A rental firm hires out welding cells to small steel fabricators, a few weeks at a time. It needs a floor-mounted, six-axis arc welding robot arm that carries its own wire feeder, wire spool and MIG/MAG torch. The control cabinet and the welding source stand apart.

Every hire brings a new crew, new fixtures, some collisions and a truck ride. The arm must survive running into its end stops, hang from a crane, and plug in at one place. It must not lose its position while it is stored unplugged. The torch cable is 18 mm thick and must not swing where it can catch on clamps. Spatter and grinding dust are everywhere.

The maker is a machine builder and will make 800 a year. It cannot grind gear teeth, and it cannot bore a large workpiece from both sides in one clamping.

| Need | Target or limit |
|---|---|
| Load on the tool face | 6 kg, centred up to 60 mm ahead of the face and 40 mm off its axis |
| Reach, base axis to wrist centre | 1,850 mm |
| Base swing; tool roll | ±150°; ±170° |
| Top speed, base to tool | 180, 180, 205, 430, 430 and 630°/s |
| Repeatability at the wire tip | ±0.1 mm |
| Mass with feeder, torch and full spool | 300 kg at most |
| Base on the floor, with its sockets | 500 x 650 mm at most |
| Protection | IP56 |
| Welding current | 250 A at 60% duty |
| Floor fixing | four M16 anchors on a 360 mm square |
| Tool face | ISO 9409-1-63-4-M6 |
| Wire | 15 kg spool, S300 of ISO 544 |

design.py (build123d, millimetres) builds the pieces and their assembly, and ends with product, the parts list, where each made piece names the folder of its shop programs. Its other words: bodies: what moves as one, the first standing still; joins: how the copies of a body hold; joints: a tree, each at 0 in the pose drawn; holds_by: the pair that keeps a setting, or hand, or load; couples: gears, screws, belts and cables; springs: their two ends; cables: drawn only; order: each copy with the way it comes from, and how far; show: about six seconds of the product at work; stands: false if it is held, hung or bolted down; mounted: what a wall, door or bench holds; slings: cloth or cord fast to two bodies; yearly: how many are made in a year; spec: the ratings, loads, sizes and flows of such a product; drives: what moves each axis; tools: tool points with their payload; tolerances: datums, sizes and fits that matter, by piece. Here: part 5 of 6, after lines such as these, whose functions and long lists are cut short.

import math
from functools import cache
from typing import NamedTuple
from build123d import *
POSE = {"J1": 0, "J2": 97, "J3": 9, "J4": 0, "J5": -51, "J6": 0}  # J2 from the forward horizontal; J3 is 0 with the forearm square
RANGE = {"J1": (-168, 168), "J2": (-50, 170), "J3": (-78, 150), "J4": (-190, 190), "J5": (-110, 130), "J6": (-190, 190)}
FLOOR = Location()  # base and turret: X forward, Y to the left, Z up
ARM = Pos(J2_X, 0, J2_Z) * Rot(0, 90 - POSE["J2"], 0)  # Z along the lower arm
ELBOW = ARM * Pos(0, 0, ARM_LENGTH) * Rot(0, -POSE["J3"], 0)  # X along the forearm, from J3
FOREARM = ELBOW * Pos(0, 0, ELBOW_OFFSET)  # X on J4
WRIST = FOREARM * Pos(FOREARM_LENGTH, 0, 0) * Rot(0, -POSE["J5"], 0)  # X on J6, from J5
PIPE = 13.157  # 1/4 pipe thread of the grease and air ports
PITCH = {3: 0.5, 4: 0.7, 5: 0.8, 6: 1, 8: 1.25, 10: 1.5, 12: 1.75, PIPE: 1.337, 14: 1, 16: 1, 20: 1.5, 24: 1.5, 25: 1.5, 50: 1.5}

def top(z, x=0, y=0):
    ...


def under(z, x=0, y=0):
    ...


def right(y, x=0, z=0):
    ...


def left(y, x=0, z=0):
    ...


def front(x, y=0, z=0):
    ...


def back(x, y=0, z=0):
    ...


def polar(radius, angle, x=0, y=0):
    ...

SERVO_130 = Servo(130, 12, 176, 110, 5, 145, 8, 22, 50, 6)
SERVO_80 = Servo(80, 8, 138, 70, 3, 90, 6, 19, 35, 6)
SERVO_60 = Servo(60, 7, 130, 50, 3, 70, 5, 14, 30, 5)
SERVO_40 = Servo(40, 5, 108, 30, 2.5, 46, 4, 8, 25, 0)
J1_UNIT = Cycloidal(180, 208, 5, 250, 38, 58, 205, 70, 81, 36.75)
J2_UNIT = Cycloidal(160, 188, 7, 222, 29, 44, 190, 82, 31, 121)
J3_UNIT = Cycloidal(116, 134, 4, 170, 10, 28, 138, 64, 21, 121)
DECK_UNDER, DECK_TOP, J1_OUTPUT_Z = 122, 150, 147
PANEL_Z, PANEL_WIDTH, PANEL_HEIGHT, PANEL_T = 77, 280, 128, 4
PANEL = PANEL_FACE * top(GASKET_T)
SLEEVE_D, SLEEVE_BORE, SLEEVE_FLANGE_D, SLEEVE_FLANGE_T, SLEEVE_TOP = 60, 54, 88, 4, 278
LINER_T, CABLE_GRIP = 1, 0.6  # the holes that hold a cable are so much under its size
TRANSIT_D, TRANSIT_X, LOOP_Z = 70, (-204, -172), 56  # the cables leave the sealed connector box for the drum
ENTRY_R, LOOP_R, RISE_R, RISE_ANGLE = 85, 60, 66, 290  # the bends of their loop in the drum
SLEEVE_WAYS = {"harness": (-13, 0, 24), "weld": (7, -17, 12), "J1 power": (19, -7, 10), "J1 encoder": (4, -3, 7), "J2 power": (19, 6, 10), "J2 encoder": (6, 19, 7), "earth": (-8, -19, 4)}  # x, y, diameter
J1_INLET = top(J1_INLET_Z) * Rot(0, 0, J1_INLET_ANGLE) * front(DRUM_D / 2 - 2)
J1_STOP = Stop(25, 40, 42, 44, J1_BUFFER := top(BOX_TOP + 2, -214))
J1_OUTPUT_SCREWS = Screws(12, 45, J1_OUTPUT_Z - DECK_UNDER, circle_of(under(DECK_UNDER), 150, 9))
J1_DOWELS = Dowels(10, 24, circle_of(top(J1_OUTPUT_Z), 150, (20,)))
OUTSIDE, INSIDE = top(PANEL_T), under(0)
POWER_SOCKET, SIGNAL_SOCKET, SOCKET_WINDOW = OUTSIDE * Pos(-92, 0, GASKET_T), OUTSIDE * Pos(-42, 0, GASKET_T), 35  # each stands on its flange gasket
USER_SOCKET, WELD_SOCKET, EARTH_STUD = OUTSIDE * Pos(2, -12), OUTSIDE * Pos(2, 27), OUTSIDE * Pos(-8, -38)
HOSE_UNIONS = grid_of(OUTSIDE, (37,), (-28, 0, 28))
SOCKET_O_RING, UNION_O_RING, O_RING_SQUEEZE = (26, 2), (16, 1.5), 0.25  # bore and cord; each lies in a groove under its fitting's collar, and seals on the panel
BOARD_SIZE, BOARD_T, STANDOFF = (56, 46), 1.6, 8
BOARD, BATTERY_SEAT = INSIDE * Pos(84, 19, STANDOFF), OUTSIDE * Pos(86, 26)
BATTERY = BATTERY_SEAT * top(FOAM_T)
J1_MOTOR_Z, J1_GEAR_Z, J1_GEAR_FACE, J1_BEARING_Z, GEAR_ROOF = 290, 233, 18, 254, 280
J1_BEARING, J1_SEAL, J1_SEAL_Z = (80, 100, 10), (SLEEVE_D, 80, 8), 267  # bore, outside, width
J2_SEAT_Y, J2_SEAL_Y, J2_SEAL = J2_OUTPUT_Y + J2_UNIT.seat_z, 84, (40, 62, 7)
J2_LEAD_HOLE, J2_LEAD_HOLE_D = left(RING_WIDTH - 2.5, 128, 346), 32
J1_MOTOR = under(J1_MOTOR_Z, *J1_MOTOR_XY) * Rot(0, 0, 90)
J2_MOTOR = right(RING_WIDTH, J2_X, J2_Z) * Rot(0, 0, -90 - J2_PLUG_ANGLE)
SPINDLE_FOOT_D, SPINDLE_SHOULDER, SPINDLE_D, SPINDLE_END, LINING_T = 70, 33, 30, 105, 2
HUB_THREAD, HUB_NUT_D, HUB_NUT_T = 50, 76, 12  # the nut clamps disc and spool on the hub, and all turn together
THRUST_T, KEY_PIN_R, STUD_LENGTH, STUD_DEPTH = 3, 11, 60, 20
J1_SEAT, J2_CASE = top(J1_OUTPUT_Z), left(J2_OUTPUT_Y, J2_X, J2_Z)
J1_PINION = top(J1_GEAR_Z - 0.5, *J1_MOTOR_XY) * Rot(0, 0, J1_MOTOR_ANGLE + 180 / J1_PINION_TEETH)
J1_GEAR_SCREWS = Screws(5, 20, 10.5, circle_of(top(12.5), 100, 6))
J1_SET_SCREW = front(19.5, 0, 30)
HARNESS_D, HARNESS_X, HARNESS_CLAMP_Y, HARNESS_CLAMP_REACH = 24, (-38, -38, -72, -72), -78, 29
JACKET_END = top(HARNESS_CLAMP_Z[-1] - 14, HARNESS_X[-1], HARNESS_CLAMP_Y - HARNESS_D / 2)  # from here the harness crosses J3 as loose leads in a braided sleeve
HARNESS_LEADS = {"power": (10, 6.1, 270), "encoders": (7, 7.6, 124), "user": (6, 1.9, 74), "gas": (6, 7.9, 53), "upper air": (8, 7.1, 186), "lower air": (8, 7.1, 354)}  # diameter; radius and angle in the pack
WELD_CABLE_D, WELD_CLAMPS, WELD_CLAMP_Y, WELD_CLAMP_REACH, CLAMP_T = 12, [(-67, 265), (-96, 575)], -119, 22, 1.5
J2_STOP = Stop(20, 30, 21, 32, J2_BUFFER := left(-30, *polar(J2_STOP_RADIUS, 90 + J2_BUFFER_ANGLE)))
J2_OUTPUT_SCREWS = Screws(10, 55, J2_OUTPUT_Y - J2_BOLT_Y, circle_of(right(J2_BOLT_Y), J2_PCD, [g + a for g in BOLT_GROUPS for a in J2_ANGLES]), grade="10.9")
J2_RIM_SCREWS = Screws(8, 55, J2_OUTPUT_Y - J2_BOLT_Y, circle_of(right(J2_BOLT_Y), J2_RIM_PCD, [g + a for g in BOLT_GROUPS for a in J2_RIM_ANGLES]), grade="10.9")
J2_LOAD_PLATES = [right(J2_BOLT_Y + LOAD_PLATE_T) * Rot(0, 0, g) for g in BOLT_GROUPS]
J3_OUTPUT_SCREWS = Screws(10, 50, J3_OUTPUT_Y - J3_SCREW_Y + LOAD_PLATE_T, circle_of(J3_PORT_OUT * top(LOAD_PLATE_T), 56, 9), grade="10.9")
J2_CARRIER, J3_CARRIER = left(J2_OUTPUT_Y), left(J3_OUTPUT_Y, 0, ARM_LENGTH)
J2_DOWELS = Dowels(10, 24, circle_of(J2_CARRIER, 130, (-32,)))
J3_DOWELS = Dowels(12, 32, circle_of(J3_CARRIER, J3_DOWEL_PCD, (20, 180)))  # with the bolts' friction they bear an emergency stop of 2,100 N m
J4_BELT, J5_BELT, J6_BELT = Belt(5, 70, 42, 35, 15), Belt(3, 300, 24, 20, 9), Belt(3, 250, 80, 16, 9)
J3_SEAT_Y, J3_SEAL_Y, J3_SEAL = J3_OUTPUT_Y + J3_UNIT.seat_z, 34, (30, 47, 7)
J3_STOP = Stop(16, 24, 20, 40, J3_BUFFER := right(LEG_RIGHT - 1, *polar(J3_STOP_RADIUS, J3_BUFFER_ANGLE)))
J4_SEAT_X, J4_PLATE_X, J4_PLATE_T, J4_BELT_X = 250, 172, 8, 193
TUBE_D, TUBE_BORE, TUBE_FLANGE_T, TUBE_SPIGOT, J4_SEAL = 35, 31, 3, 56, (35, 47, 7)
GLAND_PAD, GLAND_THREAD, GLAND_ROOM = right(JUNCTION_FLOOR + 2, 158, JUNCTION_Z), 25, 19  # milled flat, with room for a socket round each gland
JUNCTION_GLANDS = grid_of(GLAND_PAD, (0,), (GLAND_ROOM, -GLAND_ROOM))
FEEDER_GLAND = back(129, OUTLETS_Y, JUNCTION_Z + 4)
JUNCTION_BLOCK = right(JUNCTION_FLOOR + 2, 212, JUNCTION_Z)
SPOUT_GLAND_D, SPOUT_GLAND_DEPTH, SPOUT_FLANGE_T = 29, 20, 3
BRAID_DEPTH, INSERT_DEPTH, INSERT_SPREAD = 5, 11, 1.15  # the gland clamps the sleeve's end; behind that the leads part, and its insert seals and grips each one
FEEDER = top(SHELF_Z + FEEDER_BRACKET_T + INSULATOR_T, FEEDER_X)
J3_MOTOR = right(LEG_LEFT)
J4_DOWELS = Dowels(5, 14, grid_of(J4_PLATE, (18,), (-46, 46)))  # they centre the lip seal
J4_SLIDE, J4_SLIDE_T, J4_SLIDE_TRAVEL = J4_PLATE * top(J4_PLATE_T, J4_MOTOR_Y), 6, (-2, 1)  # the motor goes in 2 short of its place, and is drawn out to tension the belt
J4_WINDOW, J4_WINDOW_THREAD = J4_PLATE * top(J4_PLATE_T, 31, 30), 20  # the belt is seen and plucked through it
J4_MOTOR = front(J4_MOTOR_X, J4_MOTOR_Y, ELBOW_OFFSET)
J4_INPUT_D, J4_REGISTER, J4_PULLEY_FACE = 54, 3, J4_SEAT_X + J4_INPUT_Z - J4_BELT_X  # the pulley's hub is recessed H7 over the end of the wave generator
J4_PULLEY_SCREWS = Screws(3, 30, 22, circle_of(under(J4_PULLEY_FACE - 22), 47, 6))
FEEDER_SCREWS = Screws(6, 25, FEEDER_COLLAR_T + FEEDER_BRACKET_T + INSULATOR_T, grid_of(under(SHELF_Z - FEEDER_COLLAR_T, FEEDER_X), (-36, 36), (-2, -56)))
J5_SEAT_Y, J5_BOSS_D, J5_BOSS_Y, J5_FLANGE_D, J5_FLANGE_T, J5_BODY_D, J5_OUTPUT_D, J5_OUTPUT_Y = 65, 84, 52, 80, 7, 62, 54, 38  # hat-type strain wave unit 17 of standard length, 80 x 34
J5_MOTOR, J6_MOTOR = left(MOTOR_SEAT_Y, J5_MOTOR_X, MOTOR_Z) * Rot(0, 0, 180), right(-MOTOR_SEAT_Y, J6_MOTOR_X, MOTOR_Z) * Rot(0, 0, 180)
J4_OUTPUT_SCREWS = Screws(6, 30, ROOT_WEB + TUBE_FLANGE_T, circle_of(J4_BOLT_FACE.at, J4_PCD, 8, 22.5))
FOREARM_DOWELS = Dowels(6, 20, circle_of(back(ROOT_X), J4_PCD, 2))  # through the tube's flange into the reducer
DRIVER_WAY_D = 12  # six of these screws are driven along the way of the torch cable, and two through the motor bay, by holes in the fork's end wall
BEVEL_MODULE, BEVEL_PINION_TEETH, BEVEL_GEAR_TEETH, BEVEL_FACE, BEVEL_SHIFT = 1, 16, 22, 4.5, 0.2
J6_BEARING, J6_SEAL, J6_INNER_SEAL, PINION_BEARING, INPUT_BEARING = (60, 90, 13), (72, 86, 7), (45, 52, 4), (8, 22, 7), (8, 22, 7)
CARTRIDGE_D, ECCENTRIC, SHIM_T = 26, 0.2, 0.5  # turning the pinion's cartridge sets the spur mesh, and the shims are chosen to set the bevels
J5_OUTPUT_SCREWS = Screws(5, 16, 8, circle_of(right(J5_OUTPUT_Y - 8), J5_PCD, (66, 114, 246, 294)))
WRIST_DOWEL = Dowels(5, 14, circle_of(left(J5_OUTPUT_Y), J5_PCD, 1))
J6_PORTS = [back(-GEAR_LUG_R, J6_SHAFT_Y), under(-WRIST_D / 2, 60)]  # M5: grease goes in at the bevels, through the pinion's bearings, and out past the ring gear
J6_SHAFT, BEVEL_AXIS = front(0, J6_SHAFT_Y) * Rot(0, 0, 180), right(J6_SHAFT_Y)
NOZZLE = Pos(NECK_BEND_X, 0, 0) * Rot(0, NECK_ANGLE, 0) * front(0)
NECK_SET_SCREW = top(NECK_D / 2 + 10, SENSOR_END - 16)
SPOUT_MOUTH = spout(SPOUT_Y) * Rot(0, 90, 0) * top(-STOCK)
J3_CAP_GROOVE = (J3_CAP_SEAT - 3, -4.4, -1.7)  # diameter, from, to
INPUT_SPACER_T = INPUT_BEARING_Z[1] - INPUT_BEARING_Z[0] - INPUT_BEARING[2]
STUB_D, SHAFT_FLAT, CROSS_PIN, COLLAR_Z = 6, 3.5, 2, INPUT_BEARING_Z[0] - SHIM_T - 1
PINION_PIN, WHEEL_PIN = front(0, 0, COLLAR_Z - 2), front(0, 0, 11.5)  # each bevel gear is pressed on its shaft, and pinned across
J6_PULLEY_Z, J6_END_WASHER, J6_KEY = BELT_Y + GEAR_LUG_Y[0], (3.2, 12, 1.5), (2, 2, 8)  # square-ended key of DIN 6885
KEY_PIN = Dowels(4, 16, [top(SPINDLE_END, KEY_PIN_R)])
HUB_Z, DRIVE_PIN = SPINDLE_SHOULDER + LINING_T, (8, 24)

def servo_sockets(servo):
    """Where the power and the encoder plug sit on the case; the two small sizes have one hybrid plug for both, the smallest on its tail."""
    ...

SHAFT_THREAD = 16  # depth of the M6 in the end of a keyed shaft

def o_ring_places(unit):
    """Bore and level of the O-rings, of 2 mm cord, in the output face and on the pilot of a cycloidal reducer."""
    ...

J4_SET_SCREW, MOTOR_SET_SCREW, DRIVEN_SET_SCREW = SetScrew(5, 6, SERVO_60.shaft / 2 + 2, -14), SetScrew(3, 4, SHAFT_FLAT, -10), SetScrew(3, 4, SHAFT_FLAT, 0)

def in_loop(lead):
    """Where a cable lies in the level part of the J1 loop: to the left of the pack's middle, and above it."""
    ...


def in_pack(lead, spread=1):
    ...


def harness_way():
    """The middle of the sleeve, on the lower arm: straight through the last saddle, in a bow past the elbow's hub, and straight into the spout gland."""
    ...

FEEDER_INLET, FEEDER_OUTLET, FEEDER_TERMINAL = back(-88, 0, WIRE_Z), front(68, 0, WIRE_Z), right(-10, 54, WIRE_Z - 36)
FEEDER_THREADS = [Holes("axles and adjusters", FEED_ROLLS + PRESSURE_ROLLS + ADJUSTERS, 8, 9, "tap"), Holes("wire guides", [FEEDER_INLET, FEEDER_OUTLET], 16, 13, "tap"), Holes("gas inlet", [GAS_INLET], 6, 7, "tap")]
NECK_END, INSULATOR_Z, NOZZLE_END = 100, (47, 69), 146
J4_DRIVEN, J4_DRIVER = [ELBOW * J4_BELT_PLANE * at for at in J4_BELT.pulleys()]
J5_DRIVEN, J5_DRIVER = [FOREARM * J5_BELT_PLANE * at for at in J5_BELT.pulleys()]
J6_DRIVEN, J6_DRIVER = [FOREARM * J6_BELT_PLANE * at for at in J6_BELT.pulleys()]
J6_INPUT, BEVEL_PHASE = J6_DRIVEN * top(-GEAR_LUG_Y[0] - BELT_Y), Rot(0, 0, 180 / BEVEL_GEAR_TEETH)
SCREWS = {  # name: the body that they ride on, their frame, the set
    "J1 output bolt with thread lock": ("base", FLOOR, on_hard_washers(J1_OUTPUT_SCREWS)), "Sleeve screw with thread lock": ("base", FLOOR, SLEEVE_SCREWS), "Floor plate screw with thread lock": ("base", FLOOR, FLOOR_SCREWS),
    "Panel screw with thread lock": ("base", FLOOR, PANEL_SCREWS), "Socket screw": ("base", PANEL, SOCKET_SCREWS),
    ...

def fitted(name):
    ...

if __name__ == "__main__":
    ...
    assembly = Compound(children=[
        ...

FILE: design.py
        *fitted("Right cover screw with thread lock"),  # Right cover screw with thread lock
        *fitted("J5 output screw"),  # J5 output screw
        *fitted("Trunnion screw"),  # Trunnion screw
        *fitted("Bearing cover screw"),  # Bearing cover screw
        *fitted("Retaining screw with thread lock"),  # Retaining screw with thread lock
        *fitted("J6 end screw with thread lock"),  # J6 end screw with thread lock
        *fitted("Ring gear screw with thread lock"),  # Ring gear screw with thread lock
        *fitted("Adapter screw"),  # Adapter screw
        *fitted("Sensor screw"),  # Sensor screw
    ])


# ================================================================ product
BLUE, BLACK = "#3d7be8 paint", "#1e1e20 paint"
COUNT = {"Hose union": 2, "Union nut": 3, "Union O-ring": 3, "Socket nut": 2, "Socket O-ring": 2, "Standoff": 4, "Grease plug": 6, "Conduit coupling": 2, "Harness saddle": 4, "Cable saddle": 2, "Junction gland": 2, "Feed roll": 2, "Pressure roll": 2,
         "Pressure adjuster": 2, "Earth lug": 4, "Toothed lock washer": 4, "Air outlet": 2, "Insulating bush": 4, "Feeder washer": 4, "J4 slide washer": 4, "Retaining washer": 2, "J6 grease screw with sealant": 2,
         "J2 load plate": len(J2_LOAD_PLATES), "J3 dowel": 2, "J4 dowel": 2, "Forearm dowel": 2, "Driver way plug": 2, "Pinion shim": 2,
         "J1 bolt washer": len(J1_OUTPUT_SCREWS.places), "J2 bolt washer": len(J2_OUTPUT_SCREWS.places), "J2 rim bolt washer": len(J2_RIM_SCREWS.places), "J3 bolt washer": len(J3_OUTPUT_SCREWS.places),
         "J4 output washer": len(J4_OUTPUT_SCREWS.places), "J5 output washer": len(J5_OUTPUT_SCREWS.places),
         **{name: len(screws.places) for name, (_, _, screws) in SCREWS.items()}}


def copies(names):
    """All copies of the pieces named; a name that ends in its number stands for that copy alone."""
    return [copy for name in names.split(", ") for copy in ([name] if name.split("-")[-1].isdigit() else [f"{name}-{k + 1}" for k in range(COUNT.get(name, 1))])]


def xyz(at):
    return [round(v, 3) for v in at.position]


def way(at, sign=1):
    return [round(sign * v, 6) for v in at.z_axis.direction]


def made(material, finish, *names):
    return {name: {"folder": name.lower().replace(" ", "_"), "material": material, "finish": finish} for name in names}


def bought(name, material, finish, grams, *threads, **more):
    return {"bought": name, "material": material, "finish": finish, "grams": grams, **({"threads": [t for each in threads for t in each]} if threads else {}), **more}


def thread(at, d, length, male=False):
    return [{"male": male, "d": d, "pitch": PITCH[d], "from": xyz(at), "to": xyz(at * top(-length))}]


def tapped(screws, at):
    holes = screws.seen_from(at).tapped("")
    return [t for place in holes.places for t in thread(place, holes.d, holes.depth)]


def servo(axis, size, watts, torque, kg):
    name = f"AC servo motor {size.flange} mm, 200 V {watts} W, {torque} N m, 24 V holding brake, 17-bit absolute encoder, shaft seal ({axis})"
    return {f"{axis} motor": bought(name, "aluminium", BLACK, round(760 * kg)),
            f"{axis} motor rotor": bought(name, "steel", "steel", round(240 * kg), *([thread(top(size.shaft_length), 6, SHAFT_THREAD)] if size.key else []))}


def cycloidal(axis, name, unit, finish, grams, outputs, inputs=()):
    (face, _), (pilot, _) = o_ring_places(unit)
    return {f"{axis} reducer case": bought(name, "alloy steel", finish, grams[0]), f"{axis} reducer carrier": bought(name, "alloy steel", "ground steel", grams[1], *outputs),
            f"{axis} reducer input": bought(name, "alloy steel", "ground steel", grams[2], *inputs),
            f"{axis} face O-ring": {"bought": f"ORING {face}x2"}, f"{axis} pilot O-ring": {"bought": f"ORING {pilot}x2"}}


def bearing(piece, name, grams):
    return {f"{piece} {part} ring": bought(name, "bearing steel", "ground steel", round(share * grams)) for part, share in (("inner", 0.4), ("outer", 0.6))}


def pulley(belt, teeth, bore, grams, grub=None, kind="flanged"):
    threads = [thread(front(teeth * belt.pitch / math.tau - 0.6 * belt.pitch if grub.z == 0 else 8 if grub.d == 3 else 14, 0, grub.z), grub.d, 5)] if grub else []
    if grub:
        threads[0][0]["to"] = [bore / 2, 0, grub.z]
    return bought(f"{kind} belt pulley {teeth}-{belt.pitch}M-{belt.width}, bored {bore}", "aluminium 6061", "aluminium", grams, *threads)


def belt_of(belt, grams):
    return bought(f"timing belt HTD {belt.pitch}M, {belt.width} wide, endless, {belt.teeth * belt.pitch} long", "rubber", "black rubber", grams, flexible=True)


J4_WAVE = "hollow strain wave reducer, size 32, 50:1, with crossed roller bearing"
J5_WAVE = "strain wave reducer, hat type of standard length, size 17, 50:1, 16 N m rated, 34 N m repeated peak, with crossed roller bearing"
FEEDER_UNIT = "four-roll robot wire feeder, 24 V 80 W with encoder, 1 to 18 m/min, with 24 V gas valve and central torch socket"
PIECES = {
    **made("cast iron", BLUE, "Base"), **made("ductile iron", BLUE, "Turret"),
    **made("aluminium A356", BLUE, "Lower arm", "Elbow housing", "Junction cover", "Forearm", "Left forearm cover", "Right forearm cover", "Wrist body"),
    **made("case-hardening steel 16MnCr5", "ground steel", "J1 centre gear", "J1 pinion", "J6 pinion shaft", "J6 ring gear"),
    **made("steel C45", "steel", "J1 cable sleeve", "J5 trunnion", "J6 pinion cartridge"), **made("alloy steel 42CrMo4", "steel", "J6 input shaft"),
    **made("alloy steel 42CrMo4", "blackened steel", "Tool flange", "Flange ring", "J1 stop pin", "J2 stop pin", "J3 stop pin"), **made("spring steel", "steel", "Spool brake spring"),
    **made("structural steel S355", BLUE, "J2 load plate"), **made("structural steel S355", "zinc steel", "J3 load ring"),
    **made("stainless steel 304", "stainless steel", "J4 tube flange", "J4 cable tube", "Wrist cable guide", "Zero pointer"),
    **made("aluminium 6061-T6", BLUE, "J3 cap"), **made("aluminium 6061-T6", "aluminium", "Spool spindle", "J4 motor plate"),
    **made("aluminium 6061-T6", "black anodised", "J6 bearing cover", "Torch adapter"),
    **made("steel DC01", BLACK, "Hood side", "Hood roof", "Guard shell", "Guard end", "Guard flange", "Guard apron"), **made("mild steel S235", BLACK, "Outlet plate"), **made("structural steel S355", BLACK, "Spool bracket", "Feeder bracket"),
    **made("steel DC01", "zinc steel", "Floor plate", "J1 bush plate"), **made("mild steel S235", "zinc steel", "Connector panel", "Wrist motor plate", "J4 motor slide", "Spool thrust washer"),
    **made("acrylic", "#b9bbbd plastic", "Spool disc"), **made("acetal (POM)", "white plastic", "Feeder insulator", "Spool hub"),
    **made("rubber NBR", "black rubber", "Left forearm gasket", "Right forearm gasket", "Junction gasket", "Panel gasket", "J1 cable bush"), **made("foam", "black rubber", "Battery gasket"),
    **made("FR4", "green plastic", "Battery board"),
    **servo("J1", SERVO_130, 2000, 7.7, 9.5), **servo("J2", SERVO_130, 2000, 7.7, 9.5), **servo("J3", SERVO_80, 1000, 3.2, 3.6),
    **servo("J4", SERVO_60, 400, 1.27, 1.7), **servo("J5", SERVO_40, 100, 0.32, 0.65), **servo("J6", SERVO_40, 100, 0.32, 0.65),
    **cycloidal("J1", "hollow cycloidal reducer, size 100C, 36.75:1, with main bearings", J1_UNIT, BLACK, (5200, 8000, 1400), [tapped(J1_OUTPUT_SCREWS, J1_SEAT)],
                [tapped(J1_GEAR_SCREWS, top(J1_OUTPUT_Z - J1_GEAR_Z))]),
    **cycloidal("J2", "cycloidal reducer, size 80E, 121:1, with main bearings", J2_UNIT, BLUE, (4300, 8100, 600), [tapped(J2_OUTPUT_SCREWS, J2_CARRIER), tapped(J2_RIM_SCREWS, J2_CARRIER)]),
    **cycloidal("J3", "cycloidal reducer, size 42N, 121:1, with main bearings", J3_UNIT, BLACK, (2100, 4000, 200), [tapped(J3_OUTPUT_SCREWS, J3_CARRIER)]),
    "J4 reducer case": bought(J4_WAVE, "alloy steel", "steel", 1900), "J4 reducer output": bought(J4_WAVE, "alloy steel", "steel", 1700, tapped(J4_OUTPUT_SCREWS, front(J4_SEAT_X))),
    "J4 wave generator": bought(J4_WAVE, "alloy steel", "steel", 700, tapped(J4_PULLEY_SCREWS, top(J4_SEAT_X - J4_BELT_X))),
    "J5 reducer case": bought(J5_WAVE, "alloy steel", "steel", 300), "J5 reducer output": bought(J5_WAVE, "alloy steel", "steel", 280, tapped(J5_OUTPUT_SCREWS, left(J5_SEAT_Y))),
    "J5 wave generator": bought(J5_WAVE, "alloy steel", "steel", 70),
    **bearing("J1 bearing", "ball bearing 6816, 80 x 100 x 10", 150), **bearing("J5 bearing", "ball bearing 6808-2RS, 40 x 52 x 7", 33),
    **bearing("J6 bearing", "crossed roller bearing 60 x 90 x 13", 300), **bearing("Input bearing", "ball bearing 608-2RS, 8 x 22 x 7", 12), **bearing("Pinion bearing", "ball bearing 608, 8 x 22 x 7", 12),
    "J6 inner seal": bought("rotary shaft seal {} x {} x {}, type G, nbr".format(*J6_INNER_SEAL), "rubber", "black rubber", 3),
    "Pinion shim": bought(f"shim ring DIN 988 16 x 22 x {SHIM_T}, chosen at assembly from 0.3 to 0.7", "steel", "steel", 0.7),
    "Input shim": bought(f"shim ring DIN 988 8 x 14 x {SHIM_T}, chosen at assembly from 0.3 to 0.7", "steel", "steel", 0.4),
    "Input spacer": bought(f"shim ring DIN 988 8 x 14 x {INPUT_SPACER_T}, chosen at assembly to match the trunnion's shoulder", "steel", "steel", 1.6),
    "J6 key": bought("parallel key DIN 6885 B {} x {} x {}".format(*J6_KEY), "steel", "steel", 0.25), "J6 end washer": bought("shaft end washer {} x {} x {}".format(*J6_END_WASHER), "steel", "zinc steel", 1.2),
    **{f"{axis} seal": bought("rotary shaft seal {} x {} x {}, type A, nbr".format(*size), "rubber", "black rubber", round(size[1] / 2))
       for axis, size in (("J1", J1_SEAL), ("J2", J2_SEAL), ("J3", J3_SEAL), ("J4", J4_SEAL), ("J6", J6_SEAL))},
    "Sleeve O-ring": {"bought": f"ORING {SLEEVE_D}x1.5"}, "J1 motor O-ring": {"bought": f"ORING {SERVO_130.pilot}x2"}, "Cap O-ring": {"bought": f"ORING {J3_CAP_GROOVE[0]}x2"},
    **{name: bought(f"spring pin ISO 8752 {pin.d} x {pin.length}", "spring steel", "blackened steel", round(pin.d ** 2 * pin.length / 255, 1))
       for name, pin in (("J1 dowel", J1_DOWELS), ("J2 dowel", J2_DOWELS), ("J3 dowel", J3_DOWELS), ("J4 dowel", J4_DOWELS), ("Forearm dowel", FOREARM_DOWELS), ("Wrist dowel", WRIST_DOWEL))},
    **{name: {"bought": f"ISO2338 {pin[0]}x{pin[1]}"} for name, pin in (("Spool key pin", KEY_PIN), ("Spool drive pin", DRIVE_PIN))},
    **{name: bought(f"hardened washer ISO 7092 M{d}, 300 HV", "steel", "zinc steel", grams)
       for name, d, grams in (("J1 bolt washer", 12, 2.8), ("J2 bolt washer", 10, 2.1), ("J2 rim bolt washer", 8, 1.5), ("J3 bolt washer", 10, 2.1), ("J4 output washer", 6, 0.8), ("J5 output washer", 5, 0.33))},
    "Feeder washer": {"bought": "ISO7089 M6"}, "J4 slide washer": {"bought": "ISO7089 M5"}, "Retaining washer": bought("large washer ISO 7093 M3", "steel", "zinc steel", 0.35),
    "Earth nut": {"bought": "ISO4032 M6"}, "J6 grease screw with sealant": {"bought": "ISO4026 M5x8"},
    "Insulating bush": bought("insulating shoulder bush 6.2 x 9, collar 16 x 2", "PA6-GF30", "black plastic", 0.7),
    "Air outlet": bought("push-in through-wall union G1/4 with O-ring, 8 mm tube at both ends, 10 bar", "brass", "nickel-plated", 18, thread(FLOOR, PIPE, 8, True)),
    "J4 pulley": pulley(J4_BELT, J4_BELT.driven, f"{TUBE_D + 1.5} and recessed {J4_INPUT_D} H7, true to its teeth within 0.03", 145),
    "J4 motor pulley": pulley(J4_BELT, J4_BELT.driver, SERVO_60.shaft, 110, J4_SET_SCREW, "plain"),
    "J5 pulley": pulley(J5_BELT, J5_BELT.driven, 8, 10, DRIVEN_SET_SCREW), "J5 motor pulley": pulley(J5_BELT, J5_BELT.driver, 8, 10, MOTOR_SET_SCREW),
    "J6 pulley": pulley(J6_BELT, J6_BELT.driven, "8 H7 with keyway", 130), "J6 motor pulley": pulley(J6_BELT, J6_BELT.driver, 8, 7, MOTOR_SET_SCREW),
    "J4 belt": belt_of(J4_BELT, 20), "J5 belt": belt_of(J5_BELT, 18), "J6 belt": belt_of(J6_BELT, 15),
    "Bevel pinion": bought(f"bevel gear, module {BEVEL_MODULE}, {BEVEL_PINION_TEETH} teeth, case-hardened, lapped with its wheel, bore {STUB_D}", "alloy steel", "blackened steel", 8),
    "Bevel wheel": bought(f"bevel gear, module {BEVEL_MODULE}, {BEVEL_GEAR_TEETH} teeth, case-hardened, lapped with its pinion, bore {PINION_BEARING[0]}", "alloy steel", "blackened steel", 17),
    "J1 set screw with thread lock": {"bought": "ISO4026 M6x6"}, "J4 set screw with thread lock": {"bought": "ISO4026 M5x6"}, "Pulley set screw with thread lock": {"bought": "ISO4026 M3x4"}, "Neck set screw": {"bought": "ISO4026 M6x10"},
    "Pinion pin": bought("spring pin ISO 8752 2 x 12", "spring steel", "blackened steel", 0.22), "Wheel pin": bought("spring pin ISO 8752 2 x 18", "spring steel", "blackened steel", 0.33),
    "Lead grommet": bought("push-in cable bush 32 x 24", "rubber", "black rubber", 7), "Connector block": bought("terminal block with seven keyed plug connectors, 400 V 20 A", "PA6", "grey plastic", 110),
    "Flange dowel": {"bought": "ISO2338 6x12"}, "Grease plug": bought("taper screw plug R1/4, hexagon socket", "steel", "zinc steel", 8, thread(FLOOR, PIPE, 10, True)),
    **{f"{axis} buffer": bought(f"polyurethane tube 92 Shore A, {stop.sleeve} x {stop.pin} x {stop.height - 2}", "polyurethane", "black rubber", round((stop.sleeve ** 2 - stop.pin ** 2) * stop.height / 1100))
       for axis, stop in (("J1", J1_STOP), ("J2", J2_STOP), ("J3", J3_STOP))},
    "Sleeve liner": bought(f"PTFE liner tube {SLEEVE_BORE} x {LINER_T}, flanged at one end", "PTFE", "white plastic", 60),
    "Cable transit": bought(f"round cable transit {TRANSIT_D}, split, for seven cables, with strain relief, IP66", "rubber", "black rubber", 130),
    "Driver way plug": bought(f"push-in hole plug {DRIVER_WAY_D}", "rubber", "black rubber", 1.5),
    "Belt window plug": bought("blanking plug M20 x 1.5 with its seal, IP68", "PA6", "black plastic", 3, thread(FLOOR, J4_WINDOW_THREAD, 6, True)),
    "Motor socket": bought("heavy-duty panel connector 16 B, modular, 9 poles of 40 A, 17 of 10 A and earth, 400 V, keyed, IP66 when latched", "aluminium", "grey paint", 240),
    "Encoder socket": bought("heavy-duty panel connector 10 B, 42 poles, gold contacts, 50 V 5 A, keyed, IP66 when latched", "aluminium", "grey paint", 170),
    **{f"{socket} socket gasket": bought(f"flange gasket for a heavy-duty housing {size} B, nbr", "rubber", "black rubber", grams) for socket, size, grams in (("Motor", 16, 3), ("Encoder", 10, 2.5))},
    "Socket O-ring": {"bought": "ORING {}x{}".format(*SOCKET_O_RING)}, "Union O-ring": {"bought": "ORING {}x{}".format(*UNION_O_RING)},
    "User socket": bought("circular panel connector M24, 16 poles, 60 V 5 A, keyed, IP67", "brass", "nickel-plated", 50, thread(FLOOR, 24, 9, True)),
    "Welding socket": bought("insulated welding cable panel socket 35-50, 350 A, sealed type, IP67 when mated", "brass", "black plastic", 90, thread(FLOOR, 24, 9, True)),
    "Hose union": bought("push-in bulkhead union M14 x 1, 8 mm tube, 10 bar", "brass", "nickel-plated", 22, thread(FLOOR, 14, 9, True)),
    "Gas union": bought("push-in bulkhead union M14 x 1, 6 mm tube, 10 bar", "brass", "nickel-plated", 24, thread(FLOOR, 14, 9, True)),
    "Gas inlet": bought("push-in fitting M6, 6 mm tube, 10 bar", "brass", "nickel-plated", 8, thread(FLOOR, 6, 5, True)),
    "Socket nut": bought("panel nut M24 x 1.5", "brass", "nickel-plated", 6, thread(top(4), 24, 4)), "Union nut": bought("panel nut M14 x 1", "brass", "nickel-plated", 3, thread(top(4), 14, 4)),
    "Earth lug": bought("ring terminal M6, 6 mm2", "copper", "tin", 2.5), "Toothed lock washer": bought("toothed lock washer DIN 6798 A 6.4", "spring steel", "zinc steel", 0.3),
    "Standoff": bought("male-female hexagon standoff M3 x 8 + 4", "brass", "brass", 2, thread(FLOOR, 3, PANEL_T, True), thread(top(STANDOFF), 3, 5.5)),
    "Battery pack": bought("panel battery box, closed on its outer side, with 2 x ER14505 3.6 V primary cells", "ABS", "black plastic", 55),
    "Harness gland": bought("flanged cable gland for a 24 mm cable, IP66", "aluminium", "aluminium", 55), "Weld cable gland": bought("flanged cable gland for a 12 mm cable, IP66", "aluminium", "aluminium", 35),
    "Junction gland": bought("low cable entry M25 x 1.5 with a clamping insert for its leads, IP66", "brass", "nickel-plated", 35, thread(FLOOR, GLAND_THREAD, 8, True)),
    "Feeder gland": bought("brass cable gland M20 x 1.5 with an insert for 2 x 6 mm, IP68", "brass", "nickel-plated", 45, thread(FLOOR, 20, 7, True)),
    "Spout gland": bought("split flanged cable gland with a sealing and clamping insert for six leads of 6 to 10 mm, a 24 mm sleeve clamp and bell mouth, IP66", "PA6", "black plastic", 16),
    "Harness sleeve": bought("expandable braided aramid sleeving, 20 to 45 mm, cut to length", "fabric", "black rubber", 18),
    "Harness saddle": bought("one-hole cable saddle 24 mm", "steel", "zinc steel", 19), "Cable saddle": bought("one-hole cable saddle 12 mm", "steel", "zinc steel", 11),

    "Wire spool": bought("spool S300 of 1.0 mm welding wire, 15 kg", "steel", "#3a3a3c plastic", 15700, prop=True),
    "Spool brake washer": bought(f"friction lining washer {SPINDLE_D + 1} x {SPINDLE_FOOT_D} x {LINING_T}", "phenolic laminate", "brown plastic", 10),
    "Spool hub nut": bought(f"fluted nut for wire spool hubs, M{HUB_THREAD} x {PITCH[HUB_THREAD]}", "PA6", "black plastic", 30, thread(top(HUB_NUT_T), HUB_THREAD, HUB_NUT_T)),
    # liquid thread lock would craze the acrylic disc
    "Spool stud with nylon patch": {"bought": f"ROD M10x{STUD_LENGTH}"}, "Spring washer": {"bought": "ISO7089 M10"}, "Spool brake nut": {"bought": "ISO7040 M10"},
    "Conduit coupling": bought("wire conduit quick coupling M16 x 1 with insulating liner", "brass", "nickel-plated", 60, thread(FLOOR, 16, 12, True)),
    "Coupling nut": bought("panel nut M16 x 1", "brass", "nickel-plated", 8, thread(top(5), 16, 5)),
    "Feeder frame": bought(FEEDER_UNIT, "aluminium", "aluminium", 1700, tapped(FEEDER_SCREWS, FEEDER), *[thread(at, holes.d, holes.depth) for holes in FEEDER_THREADS for at in holes.places]),
    "Feed motor": bought(FEEDER_UNIT, "steel", BLACK, 1400),
    "Feed roll": bought(FEEDER_UNIT, "steel", "steel", 130, thread(FLOOR, 8, 7, True)), "Pressure roll": bought(FEEDER_UNIT, "steel", "steel", 75, thread(FLOOR, 8, 7, True)),
    "Pressure adjuster": bought(FEEDER_UNIT, "steel", "chrome", 60, thread(FLOOR, 8, 6, True)),
    "Torch socket": bought(FEEDER_UNIT, "brass", "black plastic", 200, thread(FLOOR, 16, 12, True), thread(top(34), 24, 14)), "Torch plug": bought(FEEDER_UNIT, "brass", "nickel-plated", 350, thread(FLOOR, 24, 12, True)),
    "Shock sensor": bought("torch mount with shock sensor and keyed neck socket, insulated from its flange, 350 A, 24 V opening contact, sealed type, IP66", "aluminium", "#262628 plastic", 950, thread(front(0).inverse() * NECK_SET_SCREW * top(1.5), 6, 11.5)),
    "Torch neck": bought("MIG/MAG swan neck 31 degrees with locating key, insulated outer tube and gas diffuser, 350 A, air cooled", "copper", "#262628 plastic", 420, thread(NOZZLE * top(INSULATOR_Z[1] + 14), 16, 14, True), thread(NOZZLE * top(NECK_END + 14), 6, 14)),
    "Nozzle insulator": bought("nozzle insulator 17 x 21 x 22", "PTFE", "#ffb21e plastic", 6),
    "Gas nozzle": bought("conical gas nozzle 20 x 77 with insulated thread M16 x 1", "copper", "chrome", 60, thread(top(INSULATOR_Z[1] + 12), 16, 12)),
    "Contact tip": bought("contact tip M6 x 38 for 1.0 mm wire", "copper", "copper", 14, thread(top(NECK_END + 14), 6, 8, True)),
    **{name: {"bought": f"{screws.head} M{screws.d}x{screws.length} {screws.grade}".strip(), "finish": "blackened steel" if screws.grade == "12.9" else "zinc steel"} for name, (_, _, screws) in SCREWS.items()}}

LINKS = {
    "base": "Base",
    "turret": "Turret, J1 reducer case, J1 pilot O-ring, J1 bearing outer ring, J1 seal, J1 motor, J1 motor O-ring, Grease plug-1, Grease plug-2, Hood side, Hood roof, Outlet plate, Harness gland, Weld cable gland, Lead grommet, Zero pointer, Earth lug-2, Toothed lock washer-2, "
              "J1 cable bush, J1 bush plate, Spool key pin, Spool stud with nylon patch, Spool thrust washer, Spool brake spring, Spring washer, Spool brake nut, "
              "Spool bracket, Spool spindle, Spool brake washer, Conduit coupling-1, Coupling nut, J2 reducer case, J2 pilot O-ring, J2 seal, J2 motor, Guard flange, Guard shell, Guard end, Guard apron",
    "J1 gear": "J1 centre gear, J1 reducer input, J1 bearing inner ring", "J1 rotor": "J1 motor rotor, J1 pinion, J1 set screw with thread lock", "J2 rotor": "J2 motor rotor, J2 reducer input",
    "spool": "Spool hub, Spool drive pin, Wire spool, Spool disc, Spool hub nut",
    "lower arm": "Lower arm, J2 reducer carrier, J2 face O-ring, J2 buffer, Grease plug-3, Grease plug-6, J2 bolt washer, J2 rim bolt washer, J3 bolt washer, J3 cap, Harness saddle, Cable saddle, Harness sleeve, J3 reducer carrier, J3 face O-ring, "
                 "J2 stop pin, J2 dowel, J3 dowel, J2 load plate, J3 load ring, Cap O-ring",
    "elbow": "Elbow housing, J3 reducer case, J3 pilot O-ring, J3 seal, J3 motor, J3 buffer, Grease plug-4, Junction gland, Air outlet, Connector block, Earth lug-3, Toothed lock washer-3, Junction gasket, Junction cover, Feeder bracket, Feeder insulator, Feeder frame, "
             "Insulating bush, Feeder washer, Feed motor, Feed roll, Pressure roll, Pressure adjuster, Torch socket, Torch plug, Conduit coupling-2, J4 reducer case, J4 belt, J4 motor plate, J4 seal, J4 motor, "
             "J3 stop pin, Feeder gland, Gas inlet, Spout gland, J4 dowel, J4 motor slide, J4 slide washer, Belt window plug",
    "J3 rotor": "J3 motor rotor, J3 reducer input", "J4 input": "J4 wave generator, J4 pulley", "J4 rotor": "J4 motor rotor, J4 motor pulley, J4 set screw with thread lock",
    "forearm": "Forearm, J4 reducer output, J4 tube flange, J4 cable tube, Left forearm gasket, Right forearm gasket, Left forearm cover, Right forearm cover, Wrist motor plate-1, Wrist motor plate-2, "
               "J5 motor, J6 motor, J5 belt, J6 belt, J5 reducer case, J5 bearing outer ring, Driver way plug, Forearm dowel, J4 output washer",
    "J5 rotor": "J5 motor rotor, J5 motor pulley, Pulley set screw with thread lock-1", "J5 input": "J5 wave generator, J5 pulley, Pulley set screw with thread lock-2", "J6 rotor": "J6 motor rotor, J6 motor pulley, Pulley set screw with thread lock-3",
    "wrist": "Wrist body, J5 reducer output, J5 trunnion, J5 bearing inner ring, Input bearing outer ring-1, Input bearing outer ring-2, Pinion bearing outer ring-1, Pinion bearing outer ring-2, J6 pinion cartridge, Pinion shim, "
             "J6 bearing outer ring, J6 bearing cover, J6 seal, Wrist cable guide, Retaining washer, J6 grease screw with sealant, Wrist dowel, J5 output washer",
    "J6 input": "J6 input shaft, J6 pulley, J6 key, J6 end washer, Bevel pinion, Pinion pin, Input shim, Input spacer, Input bearing inner ring-1, Input bearing inner ring-2",
    "J6 pinion": "J6 pinion shaft, Bevel wheel, Wheel pin, Pinion bearing inner ring-1, Pinion bearing inner ring-2",
    "flange": "Tool flange, Flange ring, J6 inner seal, J6 ring gear, J6 bearing inner ring, Flange dowel, Torch adapter, Shock sensor, Torch neck, Neck set screw, Nozzle insulator, Contact tip, Gas nozzle"}


def hinge(name, on, moves, at):
    limits = {"range": [limit - POSE[name] for limit in RANGE[name]]} if name in RANGE else {}
    return {"name": name, "type": "hinge", "on": on, "moves": moves, "at": xyz(at), "axis": way(at), **limits}


def couple(follows, drive, between, **how):
    return {"follows": follows, "drive": drive, "between": copies(between), **how}


def put(names, at=None, travel=120):
    """A step of the assembly: the pieces come in along the Z of `at`."""
    return {"put": [names] if names[0] == "@" else copies(names), **({"from": way(at), "travel": travel} if at else {})}


def tighten(*names):
    return [put(name, frame * screws.places[0], screws.length + 12) for name in names for _, frame, screws in [SCREWS[name]]]


def wind(name):
    """An endless belt is looped over its pulleys while its case is open and the motor is loose or out, and then tensioned"""
    return {"put": copies(name), "in_place": "wound"}


def group(name, *steps):
    return {"group": name, "steps": list(steps)}


ABOVE, BELOW, RIGHT_SIDE, LEFT_SIDE = top(0), under(0), right(0), left(0)
AHEAD, BEHIND, TOOL_SIDE, WRIST_SIDE = FOREARM * front(0), FOREARM * back(0), WRIST * front(0), WRIST * back(0)
ORDER = [
    group("J1 reducer", put("J1 reducer case, J1 reducer carrier, J1 reducer input"), put("J1 face O-ring", BELOW), put("J1 pilot O-ring", ABOVE), put("J1 centre gear", ABOVE), *tighten("J1 gear screw with thread lock"),
          put("J1 bearing inner ring, J1 bearing outer ring", ABOVE)),
    group("J1 drive", put("J1 motor, J1 motor rotor"), put("J1 pinion", BELOW), put("J1 set screw with thread lock", J1_PINION * J1_SET_SCREW, 20)),
    group("J2 reducer", put("J2 reducer case, J2 reducer carrier, J2 reducer input"), put("J2 face O-ring", RIGHT_SIDE), put("J2 pilot O-ring", LEFT_SIDE, 150)),
    group("turret", put("Turret"), put("J1 seal", BELOW), put("@J1 reducer", BELOW), *tighten("J1 case bolt"), put("Grease plug-1, Earth lug-2", ABOVE, 60), put("Toothed lock washer-2", ABOVE, 60),
          *tighten("Turret earth screw"), put("J1 cable bush", ABOVE), put("J1 bush plate", ABOVE), *tighten("Bush screw with thread lock"), put("J1 motor O-ring", ABOVE), put("@J1 drive", ABOVE, 400), *tighten("J1 motor screw"),
          put("J2 seal", LEFT_SIDE), put("@J2 reducer", RIGHT_SIDE, 240), *tighten("J2 case bolt"), put("J2 motor, J2 motor rotor", LEFT_SIDE), *tighten("J2 motor screw", "J2 input screw with thread lock"),
          put("Grease plug-2", ABOVE, 30), put("Lead grommet", LEFT_SIDE, 30), put("Zero pointer", RIGHT_SIDE), *tighten("Pointer screw with thread lock")),
    group("panel", put("Connector panel"), put("Motor socket gasket, Encoder socket gasket, Socket O-ring, Union O-ring", PANEL, 20),
          put("Motor socket, Encoder socket, User socket, Welding socket, Hose union, Gas union, Earth lug-1, Battery gasket", PANEL, 60), put("Toothed lock washer-1, Battery pack", PANEL, 30),
          *tighten("Socket screw", "Earth screw", "Battery screw"),
          put("Socket nut, Union nut, Standoff, Earth lug-4", PANEL * INSIDE, 30), put("Toothed lock washer-4", PANEL * INSIDE, 30), put("Earth nut", PANEL * INSIDE, 30),
          put("Battery board", PANEL * INSIDE, 30), *tighten("Board screw")),
    group("guard", put("Guard flange"), put("Guard shell", LEFT_SIDE), put("Guard end", LEFT_SIDE), put("Guard apron", BELOW)), group("hood", put("Hood side"), put("Hood roof", LEFT_SIDE)),
    group("spool hub", put("Spool hub"), put("Spool drive pin", LEFT_SIDE, 30)),
    group("spool holder", put("Spool bracket"), put("Spool spindle", LEFT_SIDE), *tighten("Spindle screw with thread lock"), put("Conduit coupling-1", ABOVE, 30), put("Coupling nut", BELOW, 20),
          *[put(name, LEFT_SIDE, 150) for name in ("Spool key pin", "Spool stud with nylon patch", "Spool brake washer", "@spool hub", "Spool thrust washer", "Spool brake spring", "Spring washer", "Spool brake nut")]),
    group("J1 stop", put("J1 stop pin"), put("J1 buffer", BELOW, 80)), group("J2 stop", put("J2 stop pin"), put("J2 buffer", RIGHT_SIDE, 60)),
    group("J3 stop", put("J3 stop pin"), put("J3 buffer", LEFT_SIDE, 70)),
    group("sleeve", put("J1 cable sleeve"), put("Sleeve liner", ABOVE, 170)), group("cap", put("J3 cap"), put("Cap O-ring", LEFT_SIDE, 10)),
    group("lower arm", put("Lower arm"), put("@J2 stop", LEFT_SIDE), put("J2 dowel, J3 dowel", LEFT_SIDE, 40), put("Grease plug-3, Grease plug-6", RIGHT_SIDE, 60)),
    group("J3 reducer", put("J3 reducer case, J3 reducer carrier, J3 reducer input"), put("J3 face O-ring", RIGHT_SIDE), put("J3 pilot O-ring", LEFT_SIDE)),
    group("J4 reducer", put("J4 reducer case, J4 reducer output, J4 wave generator"), put("J4 pulley", BEHIND), *tighten("J4 pulley screw with thread lock")),
    group("J4 plate", put("J4 motor plate"), put("J4 seal", BEHIND)),
    group("J4 drive", put("J4 motor slide"), put("J4 motor, J4 motor rotor", BEHIND), *tighten("J4 motor screw"),
          put("J4 motor pulley", AHEAD), put("J4 set screw with thread lock", J4_DRIVER * front(0), 20)),
    group("J4 tube", put("J4 tube flange"), put("J4 cable tube", BEHIND, 30)), group("forearm", put("Forearm"), put("Forearm dowel", BEHIND, 30)),
    group("elbow", put("Elbow housing"), put("J3 seal", LEFT_SIDE), put("@J3 reducer", RIGHT_SIDE, 200), *tighten("J3 case bolt"), put("J3 motor, J3 motor rotor", LEFT_SIDE),
          *tighten("J3 motor screw", "J3 input screw with thread lock"), put("Grease plug-4", LEFT_SIDE, 30), put("@J3 stop", RIGHT_SIDE), put("@J4 reducer", AHEAD), *tighten("J4 case screw"),
          put("J4 dowel", BEHIND, 20), wind("J4 belt"), put("@J4 plate", BEHIND, 20), *tighten("J4 plate screw"),
          {"put": ["@J4 drive"], "path": [way(RIGHT_SIDE, -J4_SLIDE_TRAVEL[0]), way(BEHIND, 60)]}, put("J4 slide washer", BEHIND, 160), put("J4 slide screw with thread lock", BEHIND, 180), put("Belt window plug", BEHIND, 20),
          put("@J4 tube", AHEAD, 150), put("Earth lug-3", RIGHT_SIDE, 50), put("Toothed lock washer-3", RIGHT_SIDE, 50),
          put("Elbow earth screw", RIGHT_SIDE, 50), put("Junction gland, Connector block", RIGHT_SIDE, 60), put("Feeder gland, Air outlet", BEHIND, 20), put("Block screw", RIGHT_SIDE, 70)),
    group("J6 pinion", put("J6 pinion shaft"), put("Pinion bearing inner ring-2, Pinion bearing outer ring-2", WRIST_SIDE, 60), put("Pinion shim-2", WRIST_SIDE, 60),
          put("J6 pinion cartridge", WRIST_SIDE, 60), put("Pinion shim-1", WRIST_SIDE, 30),
          put("Pinion bearing inner ring-1, Pinion bearing outer ring-1", WRIST_SIDE, 30), put("Bevel wheel", WRIST_SIDE, 20), put("Wheel pin", WRIST * J6_SHAFT * WHEEL_PIN, 30)),
    group("bearing cover", put("J6 bearing cover"), put("J6 seal", TOOL_SIDE, 20)),
    group("flange", put("Tool flange"), put("Flange dowel", TOOL_SIDE, 20), put("J6 inner seal", TOOL_SIDE, 20), put("Flange ring", TOOL_SIDE, 20), put("@bearing cover", WRIST_SIDE, 40), put("J6 bearing inner ring, J6 bearing outer ring", WRIST_SIDE, 30),
          put("J6 ring gear", WRIST_SIDE, 20), *tighten("Ring gear screw with thread lock")),
    group("wrist", put("Wrist body"), put("Wrist dowel", LEFT_SIDE, 30), put("Wrist cable guide", TOOL_SIDE, 50), put("@J6 pinion", TOOL_SIDE), put("Retaining washer", TOOL_SIDE, 40), *tighten("Retaining screw with thread lock"),
          put("@flange", TOOL_SIDE, 50), *tighten("Bearing cover screw"), *[put(f"J6 grease screw with sealant-{k + 1}", WRIST * at, 20) for k, at in enumerate(J6_PORTS)]),
    group("J6 input", put("J6 input shaft"), put("Bevel pinion", LEFT_SIDE, 20), put("Pinion pin", J6_INPUT * PINION_PIN, 30)),
    group("trunnion", put("J5 trunnion"), put("J5 bearing inner ring, J5 bearing outer ring", RIGHT_SIDE, 30), put("Input bearing inner ring-1, Input bearing outer ring-1", LEFT_SIDE, 20),
          put("Input spacer", RIGHT_SIDE, 20), put("Input bearing inner ring-2, Input bearing outer ring-2", RIGHT_SIDE, 20),
          put("Input shim", LEFT_SIDE, 10), put("@J6 input", LEFT_SIDE, 50)),
    *[group(f"{axis} drive", put(f"Wrist motor plate-{k}"), put(f"{axis} motor, {axis} motor rotor", at * under(0), 40), *tighten(f"{axis} motor screw"), put(f"{axis} motor pulley", at, 30),
            put(f"Pulley set screw with thread lock-{2 * k - 1}", at * front(0), 15)) for k, axis, at in ((1, "J5", J5_DRIVER), (2, "J6", J6_DRIVER))],
    group("feeder", put("Feeder bracket"), put("Feeder insulator", ELBOW), put("Feeder frame, Feed motor, Feed roll, Pressure roll, Pressure adjuster, Torch socket, Torch plug", ELBOW),
          put("Insulating bush", ELBOW * BELOW, 20), put("Feeder washer", ELBOW * BELOW, 20), *tighten("Feeder screw with thread lock"), put("Conduit coupling-2", BEHIND, 30), put("Gas inlet", AHEAD, 20)),
    group("torch", put("Torch neck"), put("Nozzle insulator", WRIST * NOZZLE), put("Contact tip", WRIST * NOZZLE, 30), put("Gas nozzle", WRIST * NOZZLE)),
    put("Base"), put("Grease plug-5", J1_INLET, 20), put("@J1 stop", ABOVE), put("J1 dowel", ABOVE), put("@turret", ABOVE), put("J1 bolt washer", BELOW, 130), *tighten("J1 output bolt with thread lock"),
    put("Sleeve O-ring", BELOW), put("@sleeve", BELOW, 290), *tighten("Sleeve screw with thread lock"), put("Cable transit", PANEL, 170),
    put("Panel gasket", PANEL, 20), put("@panel", PANEL, 60), *tighten("Panel screw with thread lock"), put("Floor plate", BELOW, 20), *tighten("Floor plate screw with thread lock"),
    put("Outlet plate", RIGHT_SIDE), *tighten("Outlet screw with thread lock"), put("Harness gland, Weld cable gland", RIGHT_SIDE), *tighten("Harness gland screw", "Weld gland screw"),
    put("@hood", RIGHT_SIDE, 200), *tighten("Hood screw with thread lock"), put("@guard", LEFT_SIDE, 220), *tighten("Guard screw with thread lock"), put("@spool holder", LEFT_SIDE), *tighten("Spool bracket screw with thread lock"),
    put("@lower arm", RIGHT_SIDE), put("J2 load plate", RIGHT_SIDE, 60), put("J2 bolt washer, J2 rim bolt washer", RIGHT_SIDE, 60), *tighten("J2 output bolt with thread lock", "J2 rim bolt with thread lock"),
    put("@elbow", LEFT_SIDE), put("J3 load ring", RIGHT_SIDE, 60), put("J3 bolt washer", RIGHT_SIDE, 60), *tighten("J3 output bolt with thread lock"), put("@cap", RIGHT_SIDE, 30),
    put("@forearm", AHEAD), put("J4 output washer", AHEAD, 640), put("J4 output screw", AHEAD, 640), put("Driver way plug", AHEAD, 20),
    put("@wrist", AHEAD, 160), put("J5 reducer case, J5 reducer output, J5 wave generator", LEFT_SIDE, 60), *tighten("J5 case screw"),
    put("J5 output washer", RIGHT_SIDE, 140), put("J5 output screw", RIGHT_SIDE, 140), put("@trunnion", RIGHT_SIDE, 50), *tighten("Trunnion screw"),
    put("@J5 drive", LEFT_SIDE, 150), *tighten("J5 plate screw with thread lock"), put("J5 pulley", LEFT_SIDE, 30), put("Pulley set screw with thread lock-2", J5_DRIVEN * front(0), 15), wind("J5 belt"),
    put("@J6 drive", RIGHT_SIDE, 150), *tighten("J6 plate screw with thread lock"), put("J6 key", RIGHT_SIDE, 20), put("J6 pulley", RIGHT_SIDE, 30), put("J6 end washer", RIGHT_SIDE, 20),
    *tighten("J6 end screw with thread lock"), wind("J6 belt"),
    put("Left forearm gasket", LEFT_SIDE), put("Left forearm cover", LEFT_SIDE), *tighten("Left cover screw with thread lock"), put("Right forearm gasket", RIGHT_SIDE), put("Right forearm cover", RIGHT_SIDE), *tighten("Right cover screw with thread lock"),
    {"put": copies("Harness sleeve"), "in_place": "threaded"},
    put("Harness saddle, Cable saddle", RIGHT_SIDE, 60), *tighten("Harness saddle screw with thread lock", "Cable saddle screw with thread lock"), put("Junction gasket", RIGHT_SIDE), put("Junction cover", RIGHT_SIDE), *tighten("Junction screw with thread lock"),
    put("Spout gland", ELBOW * SPOUT_MOUTH, 30), *tighten("Spout gland screw"),
    put("@feeder", ELBOW, 250), *tighten("Feeder bracket screw with thread lock"), put("Torch adapter", TOOL_SIDE), *tighten("Adapter screw"),
    put("Shock sensor", TOOL_SIDE), *tighten("Sensor screw"), put("@torch", TOOL_SIDE), put("Neck set screw", WRIST * NECK_SET_SCREW, 20),
    put("Wire spool", LEFT_SIDE, 150), put("Spool disc", LEFT_SIDE), put("Spool hub nut", LEFT_SIDE)]


def along(body, frame, *points):
    return [[body, xyz(frame * Pos(*point))] for point in points]


def end_at(body, at, sign):
    """A cable's end on a socket: it leaves along the socket's Z (1), or arrives against it (-1)."""
    return [[body, xyz(at), way(at, sign)]]


def cable(d, *stretches, finish="black rubber"):
    return {"d": d, "finish": finish, "through": [point for stretch in stretches for point in stretch]}


def behind(at, depth):
    return end_at("base", PANEL * at * under(-depth), 1)


def on_arc(centre, radius, start, end, steps):
    """Points of an arc, each with the heading there."""
    return [(polar(radius, a, *centre), a + math.copysign(90, end - start)) for k in range(1, steps + 1) for a in [start + (end - start) * k / steps]]


def j1_loop():
    """The middle of the pack in the drum, from the transit round the wall to the foot of its rise."""
    entry, foot = Vector(TRANSIT_X[1], ENTRY_R), Vector(*polar(LOOP_R, RISE_ANGLE + 90, *polar(RISE_R, RISE_ANGLE)))
    radius, start = entry.length - ENTRY_R, math.degrees(math.atan2(entry.Y, entry.X))
    end = math.degrees(math.atan2(foot.Y, foot.X) + math.acos((radius - LOOP_R) / foot.length))
    return [*[((x, 0), 0) for x in TRANSIT_X], *on_arc((entry.X, entry.Y), ENTRY_R, -90, start - 180, 3), *on_arc((0, 0), radius, start, end, 4), *on_arc((foot.X, foot.Y), LOOP_R, end, RISE_ANGLE - 450, 5)]


def up_through_j1(lead):
    """From its grip in the transit, once round the drum and up the lined sleeve to its grip in the turret's bush: 860 of free cable for 168 degrees."""
    (u, v, _), (aside, above) = SLEEVE_WAYS[lead], in_loop(lead)
    level = [(*polar(aside, heading + 90, *place), LOOP_Z + above) for place, heading in j1_loop()]
    rise = [(*polar(RISE_R - above - x, RISE_ANGLE, u, v), LOOP_Z + RISE_R + z) for (x, z), _ in on_arc((0, 0), RISE_R - above, -90, 0, 3)]
    return along("base", FLOOR, *level, *rise, (u, v, 150)) + along("turret", FLOOR, (u, v, 250), (u, v, SLEEVE_TOP), (u, v, 292))


def over_j3(lead):
    """From the jacket's end, loose in the sleeve, and through its own hole in the spout gland."""
    _, *bow, last = harness_way()
    stations = [*[(arc @ t, arc % t) for arc in bow for t in (0, 0.5)], (last @ 0, last % 0)]
    sections = [ARM * Plane(point, heading.cross(Axis.Y.direction).cross(heading), heading).location for point, heading in stations]
    loose = [["lower arm" if k < len(sections) / 2 else "elbow", xyz(at * in_pack(lead)), way(at)] for k, at in enumerate(sections)]
    gripped = [end_at("elbow", ELBOW * SPOUT_MOUTH * under(-depth) * in_pack(lead, INSERT_SPREAD), 1)[0] for depth in (INSERT_DEPTH, SPOUT_GLAND_DEPTH)]
    return end_at("lower arm", ARM * JACKET_END * Rot(0, 0, 90) * in_pack(lead), 1) + loose + gripped


def from_junction(gland, u, v):
    """From the connector block, out through one of the glands."""
    at = ELBOW * JUNCTION_GLANDS[gland] * Pos(u, v)
    return end_at("elbow", at * back(JUNCTION_BLOCK.position.X - 15 - JUNCTION_GLANDS[gland].position.X - u, 0, 36), 1) + along("elbow", at, (9, 0, 28), (0, 0, 8), (0, 0, -9))


def to_j2(u):
    """Over the gear case, up the hollow leg and out through its bush."""
    return along("turret", FLOOR, (26 - u, 15 + u, 312), (52, 22 + u, 321), (82, 30 + u, 322), (112 + u, 48, 328), (126 + u, 76, 342)) + along("turret", J2_LEAD_HOLE, (u, 0, -10), (u, 0, 8))


def to_feeder(u):
    """Out of the junction box by one hole of the feeder's gland."""
    return along("elbow", ELBOW * FEEDER_GLAND, (u, 0, -14), (u, 0, 0), (u, 0, 20)) + along("elbow", ELBOW, (66, u - 80, 212), (10, u - 50, 238), (-40, u - 27, 251))


def through_j4(y):
    return along("elbow", FOREARM, (120, y, 10.3), (158, y, 10.3)) + along("forearm", FOREARM, (230, y, 10.3), (298, y, 10.3))


J1_PLUGS, J2_PLUGS = [[motor * at for at in servo_sockets(SERVO_130)] for motor in (J1_MOTOR, J2_MOTOR)]
BREAKOUT = (TRANSIT_X[0] - 24, in_loop("harness")[0], LOOP_Z + in_loop("harness")[1])
EARTH_COLOUR = "green and yellow plastic"

# Electrics. The drives, with the breaker, the fuses and each motor's overload guard, stand in the control cabinet; the robot's cables begin at the panel on the base.
# Motor socket, three-phase 200 V from six servo drives: J1 12 A (held to 16 A peak), J2 12 A (32 A peak) and J3 6 A (18 A) on its nine 40 A poles; J4 2.8 A (8.4 A) and J5, J6 1 A (3 A) on 10 A poles.
#   J1 and J2 have their own leads of 4 x 1.5 + 2 x 0.5 mm2 (10 mm). J3 to J6 run in the harness to the junction box; from there J3 has a power lead of 4 x 1 + 2 x 0.5 mm2 (9 mm)
#   and an encoder lead of 3 x 2 x 0.14 mm2 (5 mm), and J4 to J6 one screened hybrid lead each, of 4 x 0.5 + 2 x 0.25 + 3 x 2 x 0.14 mm2 (8 mm).
#   The two-channel stop circuit in the cabinet cuts all six drives.
# Motor socket, 24 V 4 A from the cabinet's six brake outputs, on six 10 A poles and two for their return: one pair in each motor's lead; the brakes close without power.
# Encoder socket, 5 V 1 A and RS-485 from the drives: six absolute encoders. The battery board adds 3.6 V 0.3 mA by six pairs, through a diode for each cell and 100 ohms.
# User socket, 24 V 5 A from the welding source: by the feeder's 6 mm lead, the feed motor, its encoder, the gas valve, and the shock sensor's contact, which runs in the torch cable to the stop circuit.
# Welding socket, 250 A at 60% and 350 A at 30%: the 35 mm2 weld cable to the feeder's terminal, then the torch cable, the mount and the neck to the tip. The work is its return.
#   Feeder, wire and torch are insulated from the arm by the feeder's plate and bushes, the couplings' liners, the spool's plastic hub and the torch mount.
# Hose unions: the shielding gas runs in one 6 mm hose through the harness and the junction box to the inlet of the feeder's valve, and on in the torch cable; the two air lines end at the outlets behind that box.
# Earth: the stud on the panel takes the protective conductor, and green and yellow wires lead it on to the motor socket, the turret and, by a core of the harness,
#   the elbow. Each motor's lead has an earth core, which also earths the forearm.
# The harness holds bundles of 10 (power), 7 (encoders) and 6 (user), two 8 mm air hoses and the 6 mm gas hose, which lay up to 22.4 under its jacket.
#   The jacket's end is potted, between the two upper saddles; each of the six has a sheath of its own and bends by itself over J3, under the braid that keeps the spatter off.
# Slack: from their last saddles these leads have 345 and the weld cable 545 for J3, and the torch cable, 975 long, lies in a wave in the forearm for J5; none bends under three diameters.
# All that passes J1 and J4 is robot cable for 360 degrees of twist a metre. The cores inside the bundles, and the leads inside the jacket, are not drawn one by one
CABLES = [
    cable(HARNESS_D, along("base", FLOOR, BREAKOUT), up_through_j1("harness"),
          along("turret", FLOOR, (-29, -2, 328), (-68, 4, 349), (-120, 14, 342), (-156, -3, 305), (-145, -60, 254), (-86, -131, 255), (-74, -186, 267), (-74, -212, 267), (-52, -282, 276), (10, -323, 301), (38, -324, 338)),
          along("lower arm", ARM, (-105, -292, -92), (-66, -210, -19), (-47, -139, 42), (-38, -98, 94), (-38, -90, 121), (-38, -90, 138), (-38, -90, 176), (-46, -90, 260), (-66, -90, 420), (-72, -90, 580), (-72, -90, 662)),
          end_at("lower arm", ARM * JACKET_END, 1)),
    *[cable(HARNESS_LEADS[lead][0], over_j3(lead), along("elbow", ELBOW, *way_on), end_at("elbow", ELBOW * JUNCTION_BLOCK * back(-15, v, 44), -1))
      for lead, way_on, v in (("power", [(173, -117, 167)], -25), ("encoders", [(153, -125, 166), (172, -122, 181)], -15), ("user", [(157, -120, 165), (174, -115, 187)], -7))],
    *[cable(d, behind(at, depth), end_at("base", front(*BREAKOUT), 1), finish=finish)
      for d, at, depth, finish in ((10, POWER_SOCKET, 18, "black rubber"), (7, SIGNAL_SOCKET, 18, "black rubber"), (6, USER_SOCKET, 14, "black rubber"), *[(d, at, 17, "black plastic") for d, at in zip((8, 8, 6), HOSE_UNIONS)])],
    cable(WELD_CABLE_D, behind(WELD_SOCKET, 25), up_through_j1("weld"),
          along("turret", FLOOR, (-13, -17, 323), (-56, -19, 328), (-109, -36, 306), (-132, -77, 283), (-134, -125, 272), (-129, -186, 269), (-129, -212, 269), (-141, -251, 276), (-58, -331, 321), (-4, -312, 393)),
          along("lower arm", ARM, (-149, -214, 28), (-83, -179, 120), (-67, -142, 201), (-67, -125, 255), (-67, -125, 275), (-84, -124, 420), (-96, -125, 565), (-96, -125, 585), (-94, -132, 662), (-83, -151, 737), (-61, -177, 807)),
          along("elbow", ELBOW, (-21, -184, 67), (-12, -145, 130), (-42, -81, 161)), end_at("elbow", ELBOW * FEEDER * FEEDER_TERMINAL, -1)),
    cable(10, behind(POWER_SOCKET * Pos(0, -22), 18), up_through_j1("J1 power"), along("turret", FLOOR, (15, -18, 318), (2, -40, 342), (-16, -34, 364)), end_at("turret", J1_PLUGS[0], -1)),
    cable(7, behind(SIGNAL_SOCKET * Pos(0, -22), 18), up_through_j1("J1 encoder"), along("turret", FLOOR, (18, -17, 333), (17, -38, 383), (-5, -39, 418), (-21, -22, 432)), end_at("turret", J1_PLUGS[1], -1)),
    cable(10, behind(POWER_SOCKET * Pos(0, 22), 18), up_through_j1("J2 power"), to_j2(-5), along("turret", FLOOR, (114, 144, 348), (82, 170, 368), (70, 185, 398)), end_at("turret", J2_PLUGS[0], -1)),
    cable(7, behind(SIGNAL_SOCKET * Pos(0, 22), 18), up_through_j1("J2 encoder"), to_j2(5), along("turret", FLOOR, (126, 160, 338), (88, 220, 360), (70, 248, 398)), end_at("turret", J2_PLUGS[1], -1)),
    *[cable(2, end_at("base", PANEL * BATTERY * under(-16, u + du, -8), 1), along("base", PANEL * BOARD, (u + du, -28, 22), (u + du, -16, 20)), end_at("base", PANEL * BOARD * top(7, u + du, -13), -1), finish=finish)
      for u in (-14, -3) for du, finish in ((-1.1, "red plastic"), (1.1, "black plastic"))],
    cable(4, end_at("base", PANEL * BOARD * Pos(3.75, 11, 7), 1), along("base", FLOOR, (-290, 70, 104), (-284, 10, 104), (-292, -34, 90)), end_at("base", PANEL * SIGNAL_SOCKET * Pos(0, -11) * under(-18), -1), finish="red plastic"),
    cable(5, from_junction(1, -6.3, 0), along("elbow", ELBOW, (148, -36, 174), (150, 10, 165), (164, 70, 150), (196, 106, 132), (186, 124, 112), (154, 132, 100), (138, 150, 64), (107, 161, 28), (86, 163, 4)),
          end_at("elbow", ELBOW * J3_MOTOR * servo_sockets(SERVO_80)[1], -1)),
    cable(9, from_junction(1, 1.5, -4.7), along("elbow", ELBOW, (152, -36, 166), (141, 10, 159), (138, 58, 151), (138, 86, 108), (130, 100, 50), (102, 110, 10)), end_at("elbow", ELBOW * J3_MOTOR * servo_sockets(SERVO_80)[0], -1)),
    cable(8, from_junction(1, 1.5, 4.3), along("elbow", ELBOW, (148, -36, 184), (130, 10, 172), (112, 80, 165), *[(100, y, z) for (y, z), _ in on_arc((142, 186), 24, -135, 90, 5)]), end_at("elbow", ELBOW * J4_MOTOR * servo_sockets(SERVO_60)[0], -1)),
    cable(8, from_junction(0, 0, -4.3), along("elbow", ELBOW, (149, -43, 215), (122, -41, 215), *[(x, y, 218) for (x, y), _ in on_arc((74, -29), 25, -45, -270, 5)]), through_j4(-4.2),
          along("forearm", FOREARM, (330, -10, 20), (360, -26, 40), (381, -47, 49), (398, -62, 50)), end_at("forearm", FOREARM * J5_MOTOR * servo_sockets(SERVO_40)[0], -1)),
